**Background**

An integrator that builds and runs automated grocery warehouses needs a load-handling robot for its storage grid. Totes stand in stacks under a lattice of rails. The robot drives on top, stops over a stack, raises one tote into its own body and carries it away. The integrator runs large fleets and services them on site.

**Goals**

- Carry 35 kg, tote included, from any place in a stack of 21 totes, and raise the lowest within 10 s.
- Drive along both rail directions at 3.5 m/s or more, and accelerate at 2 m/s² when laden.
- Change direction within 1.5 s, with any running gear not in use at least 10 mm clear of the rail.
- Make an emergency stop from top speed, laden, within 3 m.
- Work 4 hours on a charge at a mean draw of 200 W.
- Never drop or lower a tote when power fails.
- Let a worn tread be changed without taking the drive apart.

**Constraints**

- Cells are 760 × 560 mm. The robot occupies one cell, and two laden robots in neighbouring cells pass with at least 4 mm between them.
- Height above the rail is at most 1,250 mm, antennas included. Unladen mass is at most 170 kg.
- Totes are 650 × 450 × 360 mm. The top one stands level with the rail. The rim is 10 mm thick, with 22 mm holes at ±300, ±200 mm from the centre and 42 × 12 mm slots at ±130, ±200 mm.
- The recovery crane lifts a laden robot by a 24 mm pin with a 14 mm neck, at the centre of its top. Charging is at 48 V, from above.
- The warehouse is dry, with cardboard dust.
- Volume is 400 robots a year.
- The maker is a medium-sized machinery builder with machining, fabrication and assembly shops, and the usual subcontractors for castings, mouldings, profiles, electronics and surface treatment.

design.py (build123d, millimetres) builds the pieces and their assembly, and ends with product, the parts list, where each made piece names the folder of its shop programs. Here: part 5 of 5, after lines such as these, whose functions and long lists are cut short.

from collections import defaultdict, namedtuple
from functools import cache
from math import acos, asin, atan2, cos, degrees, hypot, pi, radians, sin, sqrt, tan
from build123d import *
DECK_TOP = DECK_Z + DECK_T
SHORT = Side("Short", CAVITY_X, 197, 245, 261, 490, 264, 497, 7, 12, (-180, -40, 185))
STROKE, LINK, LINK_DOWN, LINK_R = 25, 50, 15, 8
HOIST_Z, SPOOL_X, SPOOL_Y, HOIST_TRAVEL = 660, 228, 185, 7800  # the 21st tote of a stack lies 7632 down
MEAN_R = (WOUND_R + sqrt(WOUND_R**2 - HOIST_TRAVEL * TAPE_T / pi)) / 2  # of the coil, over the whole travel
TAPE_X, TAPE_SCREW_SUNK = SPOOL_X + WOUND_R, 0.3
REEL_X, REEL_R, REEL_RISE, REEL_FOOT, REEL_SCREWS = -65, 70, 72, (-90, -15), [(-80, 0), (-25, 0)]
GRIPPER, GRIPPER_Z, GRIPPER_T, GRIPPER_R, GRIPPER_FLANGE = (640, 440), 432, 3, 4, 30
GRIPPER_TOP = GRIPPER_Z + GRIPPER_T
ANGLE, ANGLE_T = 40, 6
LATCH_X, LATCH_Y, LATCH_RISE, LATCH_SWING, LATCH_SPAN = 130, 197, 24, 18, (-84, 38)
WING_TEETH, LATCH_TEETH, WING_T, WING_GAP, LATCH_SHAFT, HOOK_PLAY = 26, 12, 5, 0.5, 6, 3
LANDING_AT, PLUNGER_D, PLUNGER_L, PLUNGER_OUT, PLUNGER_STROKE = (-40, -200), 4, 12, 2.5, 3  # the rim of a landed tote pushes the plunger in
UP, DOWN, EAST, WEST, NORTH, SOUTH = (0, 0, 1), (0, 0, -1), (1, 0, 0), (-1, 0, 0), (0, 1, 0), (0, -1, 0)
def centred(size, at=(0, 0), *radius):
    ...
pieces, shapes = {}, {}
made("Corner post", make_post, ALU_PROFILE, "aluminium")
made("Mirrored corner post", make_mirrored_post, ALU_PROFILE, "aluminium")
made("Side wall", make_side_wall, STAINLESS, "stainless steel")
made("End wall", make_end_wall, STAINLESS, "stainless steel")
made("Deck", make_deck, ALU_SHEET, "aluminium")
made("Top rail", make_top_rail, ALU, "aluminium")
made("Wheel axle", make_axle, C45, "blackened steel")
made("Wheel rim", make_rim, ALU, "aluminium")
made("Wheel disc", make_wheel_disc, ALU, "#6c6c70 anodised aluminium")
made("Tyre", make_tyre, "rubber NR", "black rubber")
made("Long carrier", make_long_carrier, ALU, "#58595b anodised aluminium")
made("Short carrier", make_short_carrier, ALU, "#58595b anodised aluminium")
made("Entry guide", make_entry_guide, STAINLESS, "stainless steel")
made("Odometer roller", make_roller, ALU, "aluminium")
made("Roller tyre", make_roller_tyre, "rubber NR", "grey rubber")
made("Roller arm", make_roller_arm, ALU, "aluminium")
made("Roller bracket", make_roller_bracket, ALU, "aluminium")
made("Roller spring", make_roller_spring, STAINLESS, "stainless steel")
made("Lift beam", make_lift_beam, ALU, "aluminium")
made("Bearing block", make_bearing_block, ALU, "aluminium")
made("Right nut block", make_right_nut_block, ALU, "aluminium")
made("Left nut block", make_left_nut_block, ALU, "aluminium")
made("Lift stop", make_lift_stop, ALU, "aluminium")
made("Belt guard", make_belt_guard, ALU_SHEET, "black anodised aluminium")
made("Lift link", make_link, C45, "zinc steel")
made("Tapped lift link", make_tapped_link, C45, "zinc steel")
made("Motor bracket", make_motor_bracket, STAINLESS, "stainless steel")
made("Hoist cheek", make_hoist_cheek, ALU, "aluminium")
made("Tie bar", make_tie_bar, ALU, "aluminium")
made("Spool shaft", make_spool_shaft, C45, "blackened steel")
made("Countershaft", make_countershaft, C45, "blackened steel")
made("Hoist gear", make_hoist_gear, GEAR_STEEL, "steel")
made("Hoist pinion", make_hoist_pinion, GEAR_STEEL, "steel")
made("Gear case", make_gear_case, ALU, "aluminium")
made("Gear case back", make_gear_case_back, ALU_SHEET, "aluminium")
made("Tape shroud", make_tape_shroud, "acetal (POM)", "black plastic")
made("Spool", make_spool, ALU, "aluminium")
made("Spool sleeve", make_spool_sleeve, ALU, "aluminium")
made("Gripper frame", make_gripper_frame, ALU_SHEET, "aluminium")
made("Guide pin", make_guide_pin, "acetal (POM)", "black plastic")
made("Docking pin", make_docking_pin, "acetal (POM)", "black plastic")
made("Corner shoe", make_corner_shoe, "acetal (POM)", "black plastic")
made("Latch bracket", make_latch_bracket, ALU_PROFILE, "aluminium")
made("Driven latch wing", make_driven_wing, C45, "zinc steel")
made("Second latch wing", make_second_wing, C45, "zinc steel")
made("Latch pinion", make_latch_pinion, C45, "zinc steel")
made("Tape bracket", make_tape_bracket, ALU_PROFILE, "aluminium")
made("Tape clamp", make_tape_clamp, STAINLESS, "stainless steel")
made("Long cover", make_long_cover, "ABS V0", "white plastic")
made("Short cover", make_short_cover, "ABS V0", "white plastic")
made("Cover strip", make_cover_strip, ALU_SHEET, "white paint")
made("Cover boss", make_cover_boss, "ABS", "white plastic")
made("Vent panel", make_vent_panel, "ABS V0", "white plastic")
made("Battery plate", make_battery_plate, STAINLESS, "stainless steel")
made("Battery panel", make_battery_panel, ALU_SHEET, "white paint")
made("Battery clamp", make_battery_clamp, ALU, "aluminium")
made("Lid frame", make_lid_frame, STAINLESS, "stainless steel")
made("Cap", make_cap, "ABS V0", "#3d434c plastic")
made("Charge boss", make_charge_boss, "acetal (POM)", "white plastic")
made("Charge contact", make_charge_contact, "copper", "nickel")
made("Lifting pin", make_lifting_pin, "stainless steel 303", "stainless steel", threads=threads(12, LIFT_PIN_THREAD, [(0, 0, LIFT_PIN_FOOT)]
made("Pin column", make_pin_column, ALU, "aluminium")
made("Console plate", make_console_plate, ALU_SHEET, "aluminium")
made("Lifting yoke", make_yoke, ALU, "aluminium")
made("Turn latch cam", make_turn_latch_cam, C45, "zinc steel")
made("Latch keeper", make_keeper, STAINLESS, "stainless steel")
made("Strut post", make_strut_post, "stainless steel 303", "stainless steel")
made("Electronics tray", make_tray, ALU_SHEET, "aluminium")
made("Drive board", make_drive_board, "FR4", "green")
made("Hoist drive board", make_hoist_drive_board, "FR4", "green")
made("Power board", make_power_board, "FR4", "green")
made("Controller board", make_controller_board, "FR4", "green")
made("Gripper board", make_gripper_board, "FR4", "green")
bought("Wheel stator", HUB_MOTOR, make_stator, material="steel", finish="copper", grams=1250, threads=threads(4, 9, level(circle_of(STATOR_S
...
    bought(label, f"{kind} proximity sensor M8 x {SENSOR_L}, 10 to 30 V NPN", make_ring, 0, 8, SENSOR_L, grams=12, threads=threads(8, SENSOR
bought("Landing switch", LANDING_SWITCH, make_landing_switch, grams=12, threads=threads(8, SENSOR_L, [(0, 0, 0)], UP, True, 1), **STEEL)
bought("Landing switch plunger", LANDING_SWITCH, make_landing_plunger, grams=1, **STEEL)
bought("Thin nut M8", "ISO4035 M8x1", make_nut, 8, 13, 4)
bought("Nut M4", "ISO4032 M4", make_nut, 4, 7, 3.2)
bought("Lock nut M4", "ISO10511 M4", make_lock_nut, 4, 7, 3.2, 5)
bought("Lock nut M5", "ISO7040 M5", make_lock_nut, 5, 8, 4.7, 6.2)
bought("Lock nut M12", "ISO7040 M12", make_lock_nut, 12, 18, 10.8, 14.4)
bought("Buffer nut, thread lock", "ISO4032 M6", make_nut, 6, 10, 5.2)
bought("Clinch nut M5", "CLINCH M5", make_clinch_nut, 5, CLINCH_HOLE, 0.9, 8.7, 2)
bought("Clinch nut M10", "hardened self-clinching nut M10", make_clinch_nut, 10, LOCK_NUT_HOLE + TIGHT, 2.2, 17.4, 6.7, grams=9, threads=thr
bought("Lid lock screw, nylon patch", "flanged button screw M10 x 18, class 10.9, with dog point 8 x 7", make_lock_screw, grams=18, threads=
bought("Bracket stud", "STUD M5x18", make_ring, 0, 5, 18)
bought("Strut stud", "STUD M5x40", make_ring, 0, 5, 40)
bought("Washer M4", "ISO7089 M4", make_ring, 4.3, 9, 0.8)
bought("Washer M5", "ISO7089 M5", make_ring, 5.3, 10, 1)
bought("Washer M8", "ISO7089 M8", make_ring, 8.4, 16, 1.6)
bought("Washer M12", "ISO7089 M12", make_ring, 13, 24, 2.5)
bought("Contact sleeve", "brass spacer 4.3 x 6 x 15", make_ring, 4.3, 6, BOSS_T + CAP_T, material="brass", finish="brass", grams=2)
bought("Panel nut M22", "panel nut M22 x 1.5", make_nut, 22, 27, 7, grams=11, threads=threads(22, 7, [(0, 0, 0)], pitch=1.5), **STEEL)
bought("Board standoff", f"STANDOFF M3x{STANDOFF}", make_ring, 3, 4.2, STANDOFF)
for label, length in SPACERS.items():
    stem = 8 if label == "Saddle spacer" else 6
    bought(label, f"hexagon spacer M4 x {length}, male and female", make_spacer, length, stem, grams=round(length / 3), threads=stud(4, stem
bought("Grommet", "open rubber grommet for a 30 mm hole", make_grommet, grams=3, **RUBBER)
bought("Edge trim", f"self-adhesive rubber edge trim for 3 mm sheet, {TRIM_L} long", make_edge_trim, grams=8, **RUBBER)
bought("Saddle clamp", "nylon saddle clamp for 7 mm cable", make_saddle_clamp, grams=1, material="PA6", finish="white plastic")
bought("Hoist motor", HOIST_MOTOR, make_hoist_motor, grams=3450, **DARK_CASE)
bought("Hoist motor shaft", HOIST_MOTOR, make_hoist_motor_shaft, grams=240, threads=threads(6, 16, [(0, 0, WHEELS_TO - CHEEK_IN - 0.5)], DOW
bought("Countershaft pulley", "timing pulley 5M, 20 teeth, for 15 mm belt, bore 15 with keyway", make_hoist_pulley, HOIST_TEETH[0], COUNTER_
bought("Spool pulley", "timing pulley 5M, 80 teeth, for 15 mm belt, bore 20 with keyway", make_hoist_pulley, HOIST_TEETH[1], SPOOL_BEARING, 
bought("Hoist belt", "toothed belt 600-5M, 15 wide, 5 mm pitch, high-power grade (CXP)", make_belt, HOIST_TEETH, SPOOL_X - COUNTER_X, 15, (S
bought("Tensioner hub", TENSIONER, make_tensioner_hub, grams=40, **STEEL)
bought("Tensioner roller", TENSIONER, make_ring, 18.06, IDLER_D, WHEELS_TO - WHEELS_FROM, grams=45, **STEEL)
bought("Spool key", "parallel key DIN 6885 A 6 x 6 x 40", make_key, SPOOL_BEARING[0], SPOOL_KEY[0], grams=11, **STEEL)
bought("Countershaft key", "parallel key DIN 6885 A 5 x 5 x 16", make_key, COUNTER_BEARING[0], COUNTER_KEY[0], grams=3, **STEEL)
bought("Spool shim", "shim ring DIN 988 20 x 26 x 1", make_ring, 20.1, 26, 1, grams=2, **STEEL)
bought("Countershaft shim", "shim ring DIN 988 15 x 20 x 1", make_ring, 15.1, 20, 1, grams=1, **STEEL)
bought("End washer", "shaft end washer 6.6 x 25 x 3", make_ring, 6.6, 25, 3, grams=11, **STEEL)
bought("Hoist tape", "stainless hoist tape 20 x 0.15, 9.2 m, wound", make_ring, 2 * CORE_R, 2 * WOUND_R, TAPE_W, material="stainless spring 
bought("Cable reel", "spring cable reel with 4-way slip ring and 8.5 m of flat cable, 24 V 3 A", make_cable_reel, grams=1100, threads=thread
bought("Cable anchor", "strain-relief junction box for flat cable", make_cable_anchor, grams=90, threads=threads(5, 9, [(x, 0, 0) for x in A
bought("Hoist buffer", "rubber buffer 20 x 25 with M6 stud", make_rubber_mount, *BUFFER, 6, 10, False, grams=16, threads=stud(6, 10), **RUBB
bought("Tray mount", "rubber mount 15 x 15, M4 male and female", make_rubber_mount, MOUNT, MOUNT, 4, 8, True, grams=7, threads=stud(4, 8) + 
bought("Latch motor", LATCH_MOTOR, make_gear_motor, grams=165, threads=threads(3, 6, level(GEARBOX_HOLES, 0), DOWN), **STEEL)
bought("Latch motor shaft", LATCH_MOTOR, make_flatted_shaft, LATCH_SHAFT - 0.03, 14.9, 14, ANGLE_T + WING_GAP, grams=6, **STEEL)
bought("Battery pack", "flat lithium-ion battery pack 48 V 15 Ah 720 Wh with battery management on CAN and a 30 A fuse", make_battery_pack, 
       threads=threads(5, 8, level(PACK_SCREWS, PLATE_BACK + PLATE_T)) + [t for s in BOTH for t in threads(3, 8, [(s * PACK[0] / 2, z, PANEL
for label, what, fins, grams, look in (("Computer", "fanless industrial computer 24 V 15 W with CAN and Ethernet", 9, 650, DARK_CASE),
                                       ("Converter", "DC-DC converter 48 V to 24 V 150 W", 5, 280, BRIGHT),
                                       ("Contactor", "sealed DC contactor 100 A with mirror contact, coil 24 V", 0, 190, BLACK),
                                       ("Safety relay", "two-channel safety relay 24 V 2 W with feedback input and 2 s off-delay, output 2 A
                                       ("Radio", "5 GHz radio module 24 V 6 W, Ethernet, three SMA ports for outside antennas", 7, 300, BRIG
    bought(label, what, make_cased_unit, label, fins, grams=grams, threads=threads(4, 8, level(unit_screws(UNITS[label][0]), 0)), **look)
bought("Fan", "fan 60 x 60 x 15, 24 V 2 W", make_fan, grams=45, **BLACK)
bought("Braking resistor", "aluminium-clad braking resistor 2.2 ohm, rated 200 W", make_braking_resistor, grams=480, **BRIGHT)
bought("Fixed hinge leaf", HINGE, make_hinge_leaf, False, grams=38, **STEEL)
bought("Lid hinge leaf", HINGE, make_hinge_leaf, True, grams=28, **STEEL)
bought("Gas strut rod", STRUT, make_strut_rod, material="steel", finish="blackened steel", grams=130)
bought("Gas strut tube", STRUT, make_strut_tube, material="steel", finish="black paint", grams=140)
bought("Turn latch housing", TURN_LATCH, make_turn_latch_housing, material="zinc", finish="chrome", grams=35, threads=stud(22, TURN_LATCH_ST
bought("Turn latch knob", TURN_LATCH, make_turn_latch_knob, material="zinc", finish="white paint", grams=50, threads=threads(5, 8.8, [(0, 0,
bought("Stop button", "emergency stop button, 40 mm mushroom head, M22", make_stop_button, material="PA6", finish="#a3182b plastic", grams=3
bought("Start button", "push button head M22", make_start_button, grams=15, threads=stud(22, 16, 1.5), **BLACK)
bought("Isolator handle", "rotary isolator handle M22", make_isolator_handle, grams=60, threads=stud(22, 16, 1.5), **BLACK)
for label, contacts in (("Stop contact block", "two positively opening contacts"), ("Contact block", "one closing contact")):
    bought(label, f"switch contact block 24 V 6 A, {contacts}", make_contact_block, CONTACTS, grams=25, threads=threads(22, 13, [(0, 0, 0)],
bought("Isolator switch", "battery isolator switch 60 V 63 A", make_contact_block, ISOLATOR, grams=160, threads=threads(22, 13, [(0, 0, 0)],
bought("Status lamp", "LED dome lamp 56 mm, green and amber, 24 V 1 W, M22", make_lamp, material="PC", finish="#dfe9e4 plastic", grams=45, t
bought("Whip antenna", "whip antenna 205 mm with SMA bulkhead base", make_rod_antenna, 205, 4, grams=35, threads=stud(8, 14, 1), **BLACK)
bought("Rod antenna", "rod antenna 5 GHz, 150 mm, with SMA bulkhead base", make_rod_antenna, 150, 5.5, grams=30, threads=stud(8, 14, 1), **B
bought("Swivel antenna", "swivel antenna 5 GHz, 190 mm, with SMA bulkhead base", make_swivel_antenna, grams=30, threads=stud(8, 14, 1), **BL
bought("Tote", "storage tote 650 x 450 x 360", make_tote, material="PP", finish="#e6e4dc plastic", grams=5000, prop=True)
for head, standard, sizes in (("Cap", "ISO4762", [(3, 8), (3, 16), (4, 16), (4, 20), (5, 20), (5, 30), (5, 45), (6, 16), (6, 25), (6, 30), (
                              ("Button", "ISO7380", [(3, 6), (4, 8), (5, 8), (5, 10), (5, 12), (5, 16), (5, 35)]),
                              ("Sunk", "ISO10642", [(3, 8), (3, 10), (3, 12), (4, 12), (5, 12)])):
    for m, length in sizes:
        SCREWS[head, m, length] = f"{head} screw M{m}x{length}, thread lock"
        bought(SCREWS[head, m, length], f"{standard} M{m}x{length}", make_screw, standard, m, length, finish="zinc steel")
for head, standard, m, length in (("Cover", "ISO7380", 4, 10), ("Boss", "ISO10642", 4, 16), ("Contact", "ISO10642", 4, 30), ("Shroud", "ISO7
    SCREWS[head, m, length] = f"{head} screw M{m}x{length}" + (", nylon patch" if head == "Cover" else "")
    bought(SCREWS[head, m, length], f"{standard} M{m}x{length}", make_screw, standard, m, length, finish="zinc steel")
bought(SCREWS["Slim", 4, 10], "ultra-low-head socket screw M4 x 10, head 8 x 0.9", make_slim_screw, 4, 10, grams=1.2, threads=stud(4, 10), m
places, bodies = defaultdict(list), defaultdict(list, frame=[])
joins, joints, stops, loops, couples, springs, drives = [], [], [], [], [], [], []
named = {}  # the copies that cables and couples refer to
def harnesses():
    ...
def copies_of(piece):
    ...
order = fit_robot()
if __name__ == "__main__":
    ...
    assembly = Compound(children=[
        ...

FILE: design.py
        *copies_of("Roller spring"),  # Roller spring
        *copies_of("Lift beam"),  # Lift beam
        *copies_of("Bearing block"),  # Bearing block
        *copies_of("Right nut block"),  # Right nut block
        *copies_of("Left nut block"),  # Left nut block
        *copies_of("Lift stop"),  # Lift stop
        *copies_of("Belt guard"),  # Belt guard
        *copies_of("Lift link"),  # Lift link
        *copies_of("Tapped lift link"),  # Tapped lift link
        *copies_of("Motor bracket"),  # Motor bracket
        *copies_of("Hoist cheek"),  # Hoist cheek
        *copies_of("Tie bar"),  # Tie bar
        *copies_of("Spool shaft"),  # Spool shaft
        *copies_of("Countershaft"),  # Countershaft
        *copies_of("Hoist gear"),  # Hoist gear
        *copies_of("Hoist pinion"),  # Hoist pinion
        *copies_of("Gear case"),  # Gear case
        *copies_of("Gear case back"),  # Gear case back
        *copies_of("Tape shroud"),  # Tape shroud
        *copies_of("Spool"),  # Spool
        *copies_of("Spool sleeve"),  # Spool sleeve
        *copies_of("Gripper frame"),  # Gripper frame
        *copies_of("Guide pin"),  # Guide pin
        *copies_of("Docking pin"),  # Docking pin
        *copies_of("Corner shoe"),  # Corner shoe
        *copies_of("Latch bracket"),  # Latch bracket
        *copies_of("Driven latch wing"),  # Driven latch wing
        *copies_of("Second latch wing"),  # Second latch wing
        *copies_of("Latch pinion"),  # Latch pinion
        *copies_of("Tape bracket"),  # Tape bracket
        *copies_of("Tape clamp"),  # Tape clamp
        *copies_of("Long cover"),  # Long cover
        *copies_of("Short cover"),  # Short cover
        *copies_of("Cover strip"),  # Cover strip
        *copies_of("Cover boss"),  # Cover boss
        *copies_of("Vent panel"),  # Vent panel
        *copies_of("Battery plate"),  # Battery plate
        *copies_of("Battery panel"),  # Battery panel
        *copies_of("Battery clamp"),  # Battery clamp
        *copies_of("Lid frame"),  # Lid frame
        *copies_of("Cap"),  # Cap
        *copies_of("Charge boss"),  # Charge boss
        *copies_of("Charge contact"),  # Charge contact
        *copies_of("Lifting pin"),  # Lifting pin
        *copies_of("Pin column"),  # Pin column
        *copies_of("Console plate"),  # Console plate
        *copies_of("Lifting yoke"),  # Lifting yoke
        *copies_of("Turn latch cam"),  # Turn latch cam
        *copies_of("Latch keeper"),  # Latch keeper
        *copies_of("Strut post"),  # Strut post
        *copies_of("Electronics tray"),  # Electronics tray
        *copies_of("Drive board"),  # Drive board
        *copies_of("Hoist drive board"),  # Hoist drive board
        *copies_of("Power board"),  # Power board
        *copies_of("Controller board"),  # Controller board
        *copies_of("Gripper board"),  # Gripper board
        *copies_of("Wheel stator"),  # Wheel stator
        *copies_of("Wheel rotor"),  # Wheel rotor
        *copies_of("Wheel encoder ring"),  # Wheel encoder ring
        *copies_of("Hub cap"),  # Hub cap
        *copies_of("Axle circlip"),  # Axle circlip
        *copies_of("Hub circlip"),  # Hub circlip
        *copies_of("Wheel bearing inner ring"),  # Wheel bearing inner ring
        *copies_of("Wheel bearing outer ring"),  # Wheel bearing outer ring
        *copies_of("Screw bearing inner ring"),  # Screw bearing inner ring
        *copies_of("Screw bearing outer ring"),  # Screw bearing outer ring
        *copies_of("Spool bearing inner ring"),  # Spool bearing inner ring
        *copies_of("Spool bearing outer ring"),  # Spool bearing outer ring
        *copies_of("Countershaft bearing inner ring"),  # Countershaft bearing inner ring
        *copies_of("Countershaft bearing outer ring"),  # Countershaft bearing outer ring
        *copies_of("Upright rail"),  # Upright rail
        *copies_of("Cross rail"),  # Cross rail
        *copies_of("Upright rail block"),  # Upright rail block
        *copies_of("Cross rail block"),  # Cross rail block
        *copies_of("Lead screw"),  # Lead screw
        *copies_of("Lead nut"),  # Lead nut
        *copies_of("Lift motor"),  # Lift motor
        *copies_of("Lift motor shaft"),  # Lift motor shaft
        *copies_of("Lift motor pulley"),  # Lift motor pulley
        *copies_of("Lift screw pulley"),  # Lift screw pulley
        *copies_of("Lift belt"),  # Lift belt
        *copies_of("Pulley set screw, thread lock"),  # Pulley set screw, thread lock
        *copies_of("Link bush"),  # Link bush
        *copies_of("Link screw, thread lock"),  # Link screw, thread lock
        *copies_of("Nut set screw, thread lock"),  # Nut set screw, thread lock
        *copies_of("Pivot screw, thread lock"),  # Pivot screw, thread lock
        *copies_of("Arm stop pin"),  # Arm stop pin
        *copies_of("Latch stop pin"),  # Latch stop pin
        *copies_of("Odometer encoder"),  # Odometer encoder
        *copies_of("Odometer encoder shaft"),  # Odometer encoder shaft
        *copies_of("Cell laser"),  # Cell laser
        *copies_of("Proximity sensor"),  # Proximity sensor
        *copies_of("Home sensor"),  # Home sensor
        *copies_of("Tote sensor"),  # Tote sensor
        *copies_of("Landing switch"),  # Landing switch
        *copies_of("Landing switch plunger"),  # Landing switch plunger
        *copies_of("Thin nut M8"),  # Thin nut M8
        *copies_of("Nut M4"),  # Nut M4
        *copies_of("Lock nut M4"),  # Lock nut M4
        *copies_of("Lock nut M5"),  # Lock nut M5
        *copies_of("Lock nut M12"),  # Lock nut M12
        *copies_of("Buffer nut, thread lock"),  # Buffer nut, thread lock
        *copies_of("Clinch nut M5"),  # Clinch nut M5
        *copies_of("Clinch nut M10"),  # Clinch nut M10
        *copies_of("Lid lock screw, nylon patch"),  # Lid lock screw, nylon patch
        *copies_of("Bracket stud"),  # Bracket stud
        *copies_of("Strut stud"),  # Strut stud
        *copies_of("Washer M4"),  # Washer M4
        *copies_of("Washer M5"),  # Washer M5
        *copies_of("Washer M8"),  # Washer M8
        *copies_of("Washer M12"),  # Washer M12
        *copies_of("Contact sleeve"),  # Contact sleeve
        *copies_of("Panel nut M22"),  # Panel nut M22
        *copies_of("Board standoff"),  # Board standoff
        *copies_of("Cap spacer"),  # Cap spacer
        *copies_of("Recess spacer"),  # Recess spacer
        *copies_of("Cover spacer"),  # Cover spacer
        *copies_of("Vent spacer"),  # Vent spacer
        *copies_of("Strip spacer"),  # Strip spacer
        *copies_of("Saddle spacer"),  # Saddle spacer
        *copies_of("Grommet"),  # Grommet
        *copies_of("Edge trim"),  # Edge trim
        *copies_of("Saddle clamp"),  # Saddle clamp
        *copies_of("Hoist motor"),  # Hoist motor
        *copies_of("Hoist motor shaft"),  # Hoist motor shaft
        *copies_of("Countershaft pulley"),  # Countershaft pulley
        *copies_of("Spool pulley"),  # Spool pulley
        *copies_of("Hoist belt"),  # Hoist belt
        *copies_of("Tensioner hub"),  # Tensioner hub
        *copies_of("Tensioner roller"),  # Tensioner roller
        *copies_of("Spool key"),  # Spool key
        *copies_of("Countershaft key"),  # Countershaft key
        *copies_of("Spool shim"),  # Spool shim
        *copies_of("Countershaft shim"),  # Countershaft shim
        *copies_of("End washer"),  # End washer
        *copies_of("Hoist tape"),  # Hoist tape
        *copies_of("Cable reel"),  # Cable reel
        *copies_of("Cable anchor"),  # Cable anchor
        *copies_of("Hoist buffer"),  # Hoist buffer
        *copies_of("Tray mount"),  # Tray mount
        *copies_of("Latch motor"),  # Latch motor
        *copies_of("Latch motor shaft"),  # Latch motor shaft
        *copies_of("Battery pack"),  # Battery pack
        *copies_of("Computer"),  # Computer
        *copies_of("Converter"),  # Converter
        *copies_of("Contactor"),  # Contactor
        *copies_of("Safety relay"),  # Safety relay
        *copies_of("Radio"),  # Radio
        *copies_of("Fan"),  # Fan
        *copies_of("Braking resistor"),  # Braking resistor
        *copies_of("Fixed hinge leaf"),  # Fixed hinge leaf
        *copies_of("Lid hinge leaf"),  # Lid hinge leaf
        *copies_of("Gas strut rod"),  # Gas strut rod
        *copies_of("Gas strut tube"),  # Gas strut tube
        *copies_of("Turn latch housing"),  # Turn latch housing
        *copies_of("Turn latch knob"),  # Turn latch knob
        *copies_of("Stop button"),  # Stop button
        *copies_of("Start button"),  # Start button
        *copies_of("Isolator handle"),  # Isolator handle
        *copies_of("Stop contact block"),  # Stop contact block
        *copies_of("Contact block"),  # Contact block
        *copies_of("Isolator switch"),  # Isolator switch
        *copies_of("Status lamp"),  # Status lamp
        *copies_of("Whip antenna"),  # Whip antenna

        *copies_of("Rod antenna"),  # Rod antenna
        *copies_of("Swivel antenna"),  # Swivel antenna
        *copies_of("Tote"),  # Tote
        *copies_of("Cap screw M3x8, thread lock"),  # Cap screw M3x8, thread lock
        *copies_of("Cap screw M3x16, thread lock"),  # Cap screw M3x16, thread lock
        *copies_of("Cap screw M4x16, thread lock"),  # Cap screw M4x16, thread lock
        *copies_of("Cap screw M4x20, thread lock"),  # Cap screw M4x20, thread lock
        *copies_of("Cap screw M5x20, thread lock"),  # Cap screw M5x20, thread lock
        *copies_of("Cap screw M5x30, thread lock"),  # Cap screw M5x30, thread lock
        *copies_of("Cap screw M5x45, thread lock"),  # Cap screw M5x45, thread lock
        *copies_of("Cap screw M6x16, thread lock"),  # Cap screw M6x16, thread lock
        *copies_of("Cap screw M6x25, thread lock"),  # Cap screw M6x25, thread lock
        *copies_of("Cap screw M6x30, thread lock"),  # Cap screw M6x30, thread lock
        *copies_of("Cap screw M6x35, thread lock"),  # Cap screw M6x35, thread lock
        *copies_of("Cap screw M8x25, thread lock"),  # Cap screw M8x25, thread lock
        *copies_of("Button screw M3x6, thread lock"),  # Button screw M3x6, thread lock
        *copies_of("Button screw M4x8, thread lock"),  # Button screw M4x8, thread lock
        *copies_of("Button screw M5x8, thread lock"),  # Button screw M5x8, thread lock
        *copies_of("Button screw M5x10, thread lock"),  # Button screw M5x10, thread lock
        *copies_of("Button screw M5x12, thread lock"),  # Button screw M5x12, thread lock
        *copies_of("Button screw M5x16, thread lock"),  # Button screw M5x16, thread lock
        *copies_of("Button screw M5x35, thread lock"),  # Button screw M5x35, thread lock
        *copies_of("Sunk screw M3x8, thread lock"),  # Sunk screw M3x8, thread lock
        *copies_of("Sunk screw M3x10, thread lock"),  # Sunk screw M3x10, thread lock
        *copies_of("Sunk screw M3x12, thread lock"),  # Sunk screw M3x12, thread lock
        *copies_of("Sunk screw M4x12, thread lock"),  # Sunk screw M4x12, thread lock
        *copies_of("Sunk screw M5x12, thread lock"),  # Sunk screw M5x12, thread lock
        *copies_of("Cover screw M4x10, nylon patch"),  # Cover screw M4x10, nylon patch
        *copies_of("Boss screw M4x16"),  # Boss screw M4x16
        *copies_of("Contact screw M4x30"),  # Contact screw M4x30
        *copies_of("Shroud screw M4x16"),  # Shroud screw M4x16
        *copies_of("Slim screw M4x10, nylon patch"),  # Slim screw M4x10, nylon patch
    ])

    x_wheels, y_wheels = ([f"{name} wheel {k}" for name in pair for k in (1, 2)] for pair in (("front", "back"), ("left", "right")))
    latches = lambda angle: {f"latch {k}": angle for k in range(1, 5)}
    lifts = lambda x, y: {"front lift": x, "back lift": x, "left lift": y, "right lift": y}
    lowered = lambda mm: {"left spools": degrees(mm / MEAN_R)}
    landed = {**lowered(GRIPPER_Z), "tote": -HOOK_PLAY, "landing plunger": PLUNGER_OUT}

    product = {
        "name": "Grid warehouse picking robot",
        "yearly": 400,
        "pieces": pieces,
        "bodies": dict(bodies),
        "joins": joins,
        "joints": joints,
        "stops": stops,
        "loops": loops,
        "couples": couples,
        "springs": springs,
        "drives": drives,
        "tools": [{"on": "Gripper frame-1", "at": [0, 0, GRIPPER_Z], "payload_kg": 35}],
        "rolls": {"along": EAST, "wheels": [[wheel, named[wheel, "tyre"]] for wheel in x_wheels + ["front roller", "back roller"]]},
        "digs": bodies["gripper"] + bodies["landing plunger"] + bodies["tote"] + [c for body in bodies if body.startswith("latch") for c in bodies[body]],
        # Supply rails
        # BAT    two packs in parallel, each with a 30 A fuse, 48 V, 30 Ah; charged from the cap's contacts through a 15 A fuse and diodes
        #   MAIN   BAT behind the 30 A main fuse, which guards the AWG12 silicone wires to the isolator and the contactor: 21.5 A, 40 A peak
        #   ISO    MAIN behind the isolator; feeds the converter (fuse 5 A) and the contactor
        #   +48V   ISO behind the contactor, precharged through a relay and 22 ohms; fuses of 15 A for each wall's bus (9 A rms, 20 A at the end of a run-up) and 20 A for the hoist (17.4 A).
        #          From 56.3 V a chopper that needs no other supply puts up to 1.4 kW into the braking resistor (power board J13, fuse 15 A)
        #   +24V   converter, 150 W, 2.7 A used: controller board, and through fuses the computer and fans, the lid and the gripper (2 A each), the safety relay (1.1 A) and the sensors (0.5 A)
        #   SAFE   the safety relay's delayed output, 0.6 A: contactor coil and hoist brake
        #   +12V, +5V, +3V3 are made on each board: gate drivers and sensors, Hall sensors and encoders, logic
        # Stopping
        #   The stop button and the watchdog relay each open both channels of the safety relay. The drives brake at peak torque (1.3 s and 2.6 m from 4 m/s, laden); after 2 s SAFE falls,
        #   the contactor opens and the hoist brake drops. The relay resets only if the contactor's mirror contact has closed.
        #   A drive board that is not enabled, or has lost its supply, shorts its motor's phases: the wheels then brake by themselves, in about 4 m. The robot parks on both sets of wheels.
        # Drivers and inputs, with their harnesses
        #   8 wheel motors with Hall sensors and encoder, 15 A peak, measured to 33 A: a drive board each, J2 (wheel 1, 2)
        #   4 lift motors with encoder, 11 A peak: the wall's drive board, J2 (lift motor); 8 end sensors: its J4 and J5 (end sensor 1, 2)
        #   4 odometers and 4 cell lasers: J4 of the wheel drives (odometer, laser)
        #   hoist motor, 18 A and 28 A peak, measured to 82 A, and its RS-485 encoder: hoist drive board J2, J3 (hoist phases, hoist encoder); brake: controller J6 (hoist brake); home sensor: controller J8
        #   2 slack sensors: controller J12, hoist drive board J4 (front, back slack sensor); the packs' charge and temperature: power board J14, J15 (pack data)
        #   4 latch motors with encoders, 0.9 A peak: gripper board J1 to J4 (latch motor 1 to 4); tote sensor: J6; landing switch: J7; fed by controller J7 through the reel's slip ring
        #   stop button, start button, lamp: controller J5 (lid signals); safety relay: J11; contactor coil and mirror contact: J3; precharge relay: J9; fans: J4, J10 (24 V loom, left fan)
        "cables": [{"d": 1.5, "finish": "black rubber", "through": [["frame", [0, y, DECK_TOP + REEL_R], DOWN], ["gripper", [0, y, GRIPPER_TOP + ANGLE], DOWN]]} for y in (0, -1.6, 1.6, 3.2)]
        + [{"d": 2, "finish": "stainless steel", "through": [["frame", [x, y, HOIST_Z], DOWN], ["gripper", [x, y, GRIPPER_TOP + ANGLE], DOWN]]} for x, y in centred((2 * TAPE_X, 2 * SPOOL_Y))],
        "harnesses": harnesses(),
        "order": order,
        "show": [
            {"move": {"roll": 2 * 380}, "seconds": 1.2},
            {"move": landed, "seconds": 0.7},
            {"move": latches(LATCH_SWING), "seconds": 0.3},
            {"move": {**lowered(GRIPPER_Z - 150), "tote": 150 - HOOK_PLAY, "landing plunger": 0}, "seconds": 0.4},
            {"move": landed, "seconds": 0.4},
            {"move": latches(0), "seconds": 0.3},
            {"move": lowered(0), "seconds": 0.7},
            {"move": lifts(0, -SHORT.raised), "seconds": 0.3},
            {"move": lifts(STROKE, -SHORT.raised), "seconds": 0.4},
            {"move": {wheel: 400 for wheel in y_wheels}, "seconds": 1},
            {"move": lifts(0, -SHORT.raised), "seconds": 0.4},
            {"move": lifts(0, 0), "seconds": 0.3},
            {"move": {"roll": 0}, "seconds": 1.2},
        ],
        "spec": {"grams": 150000, "size": [754, 554, None], "volts": 48, "watts": 200, "run_hours": 4},
    }
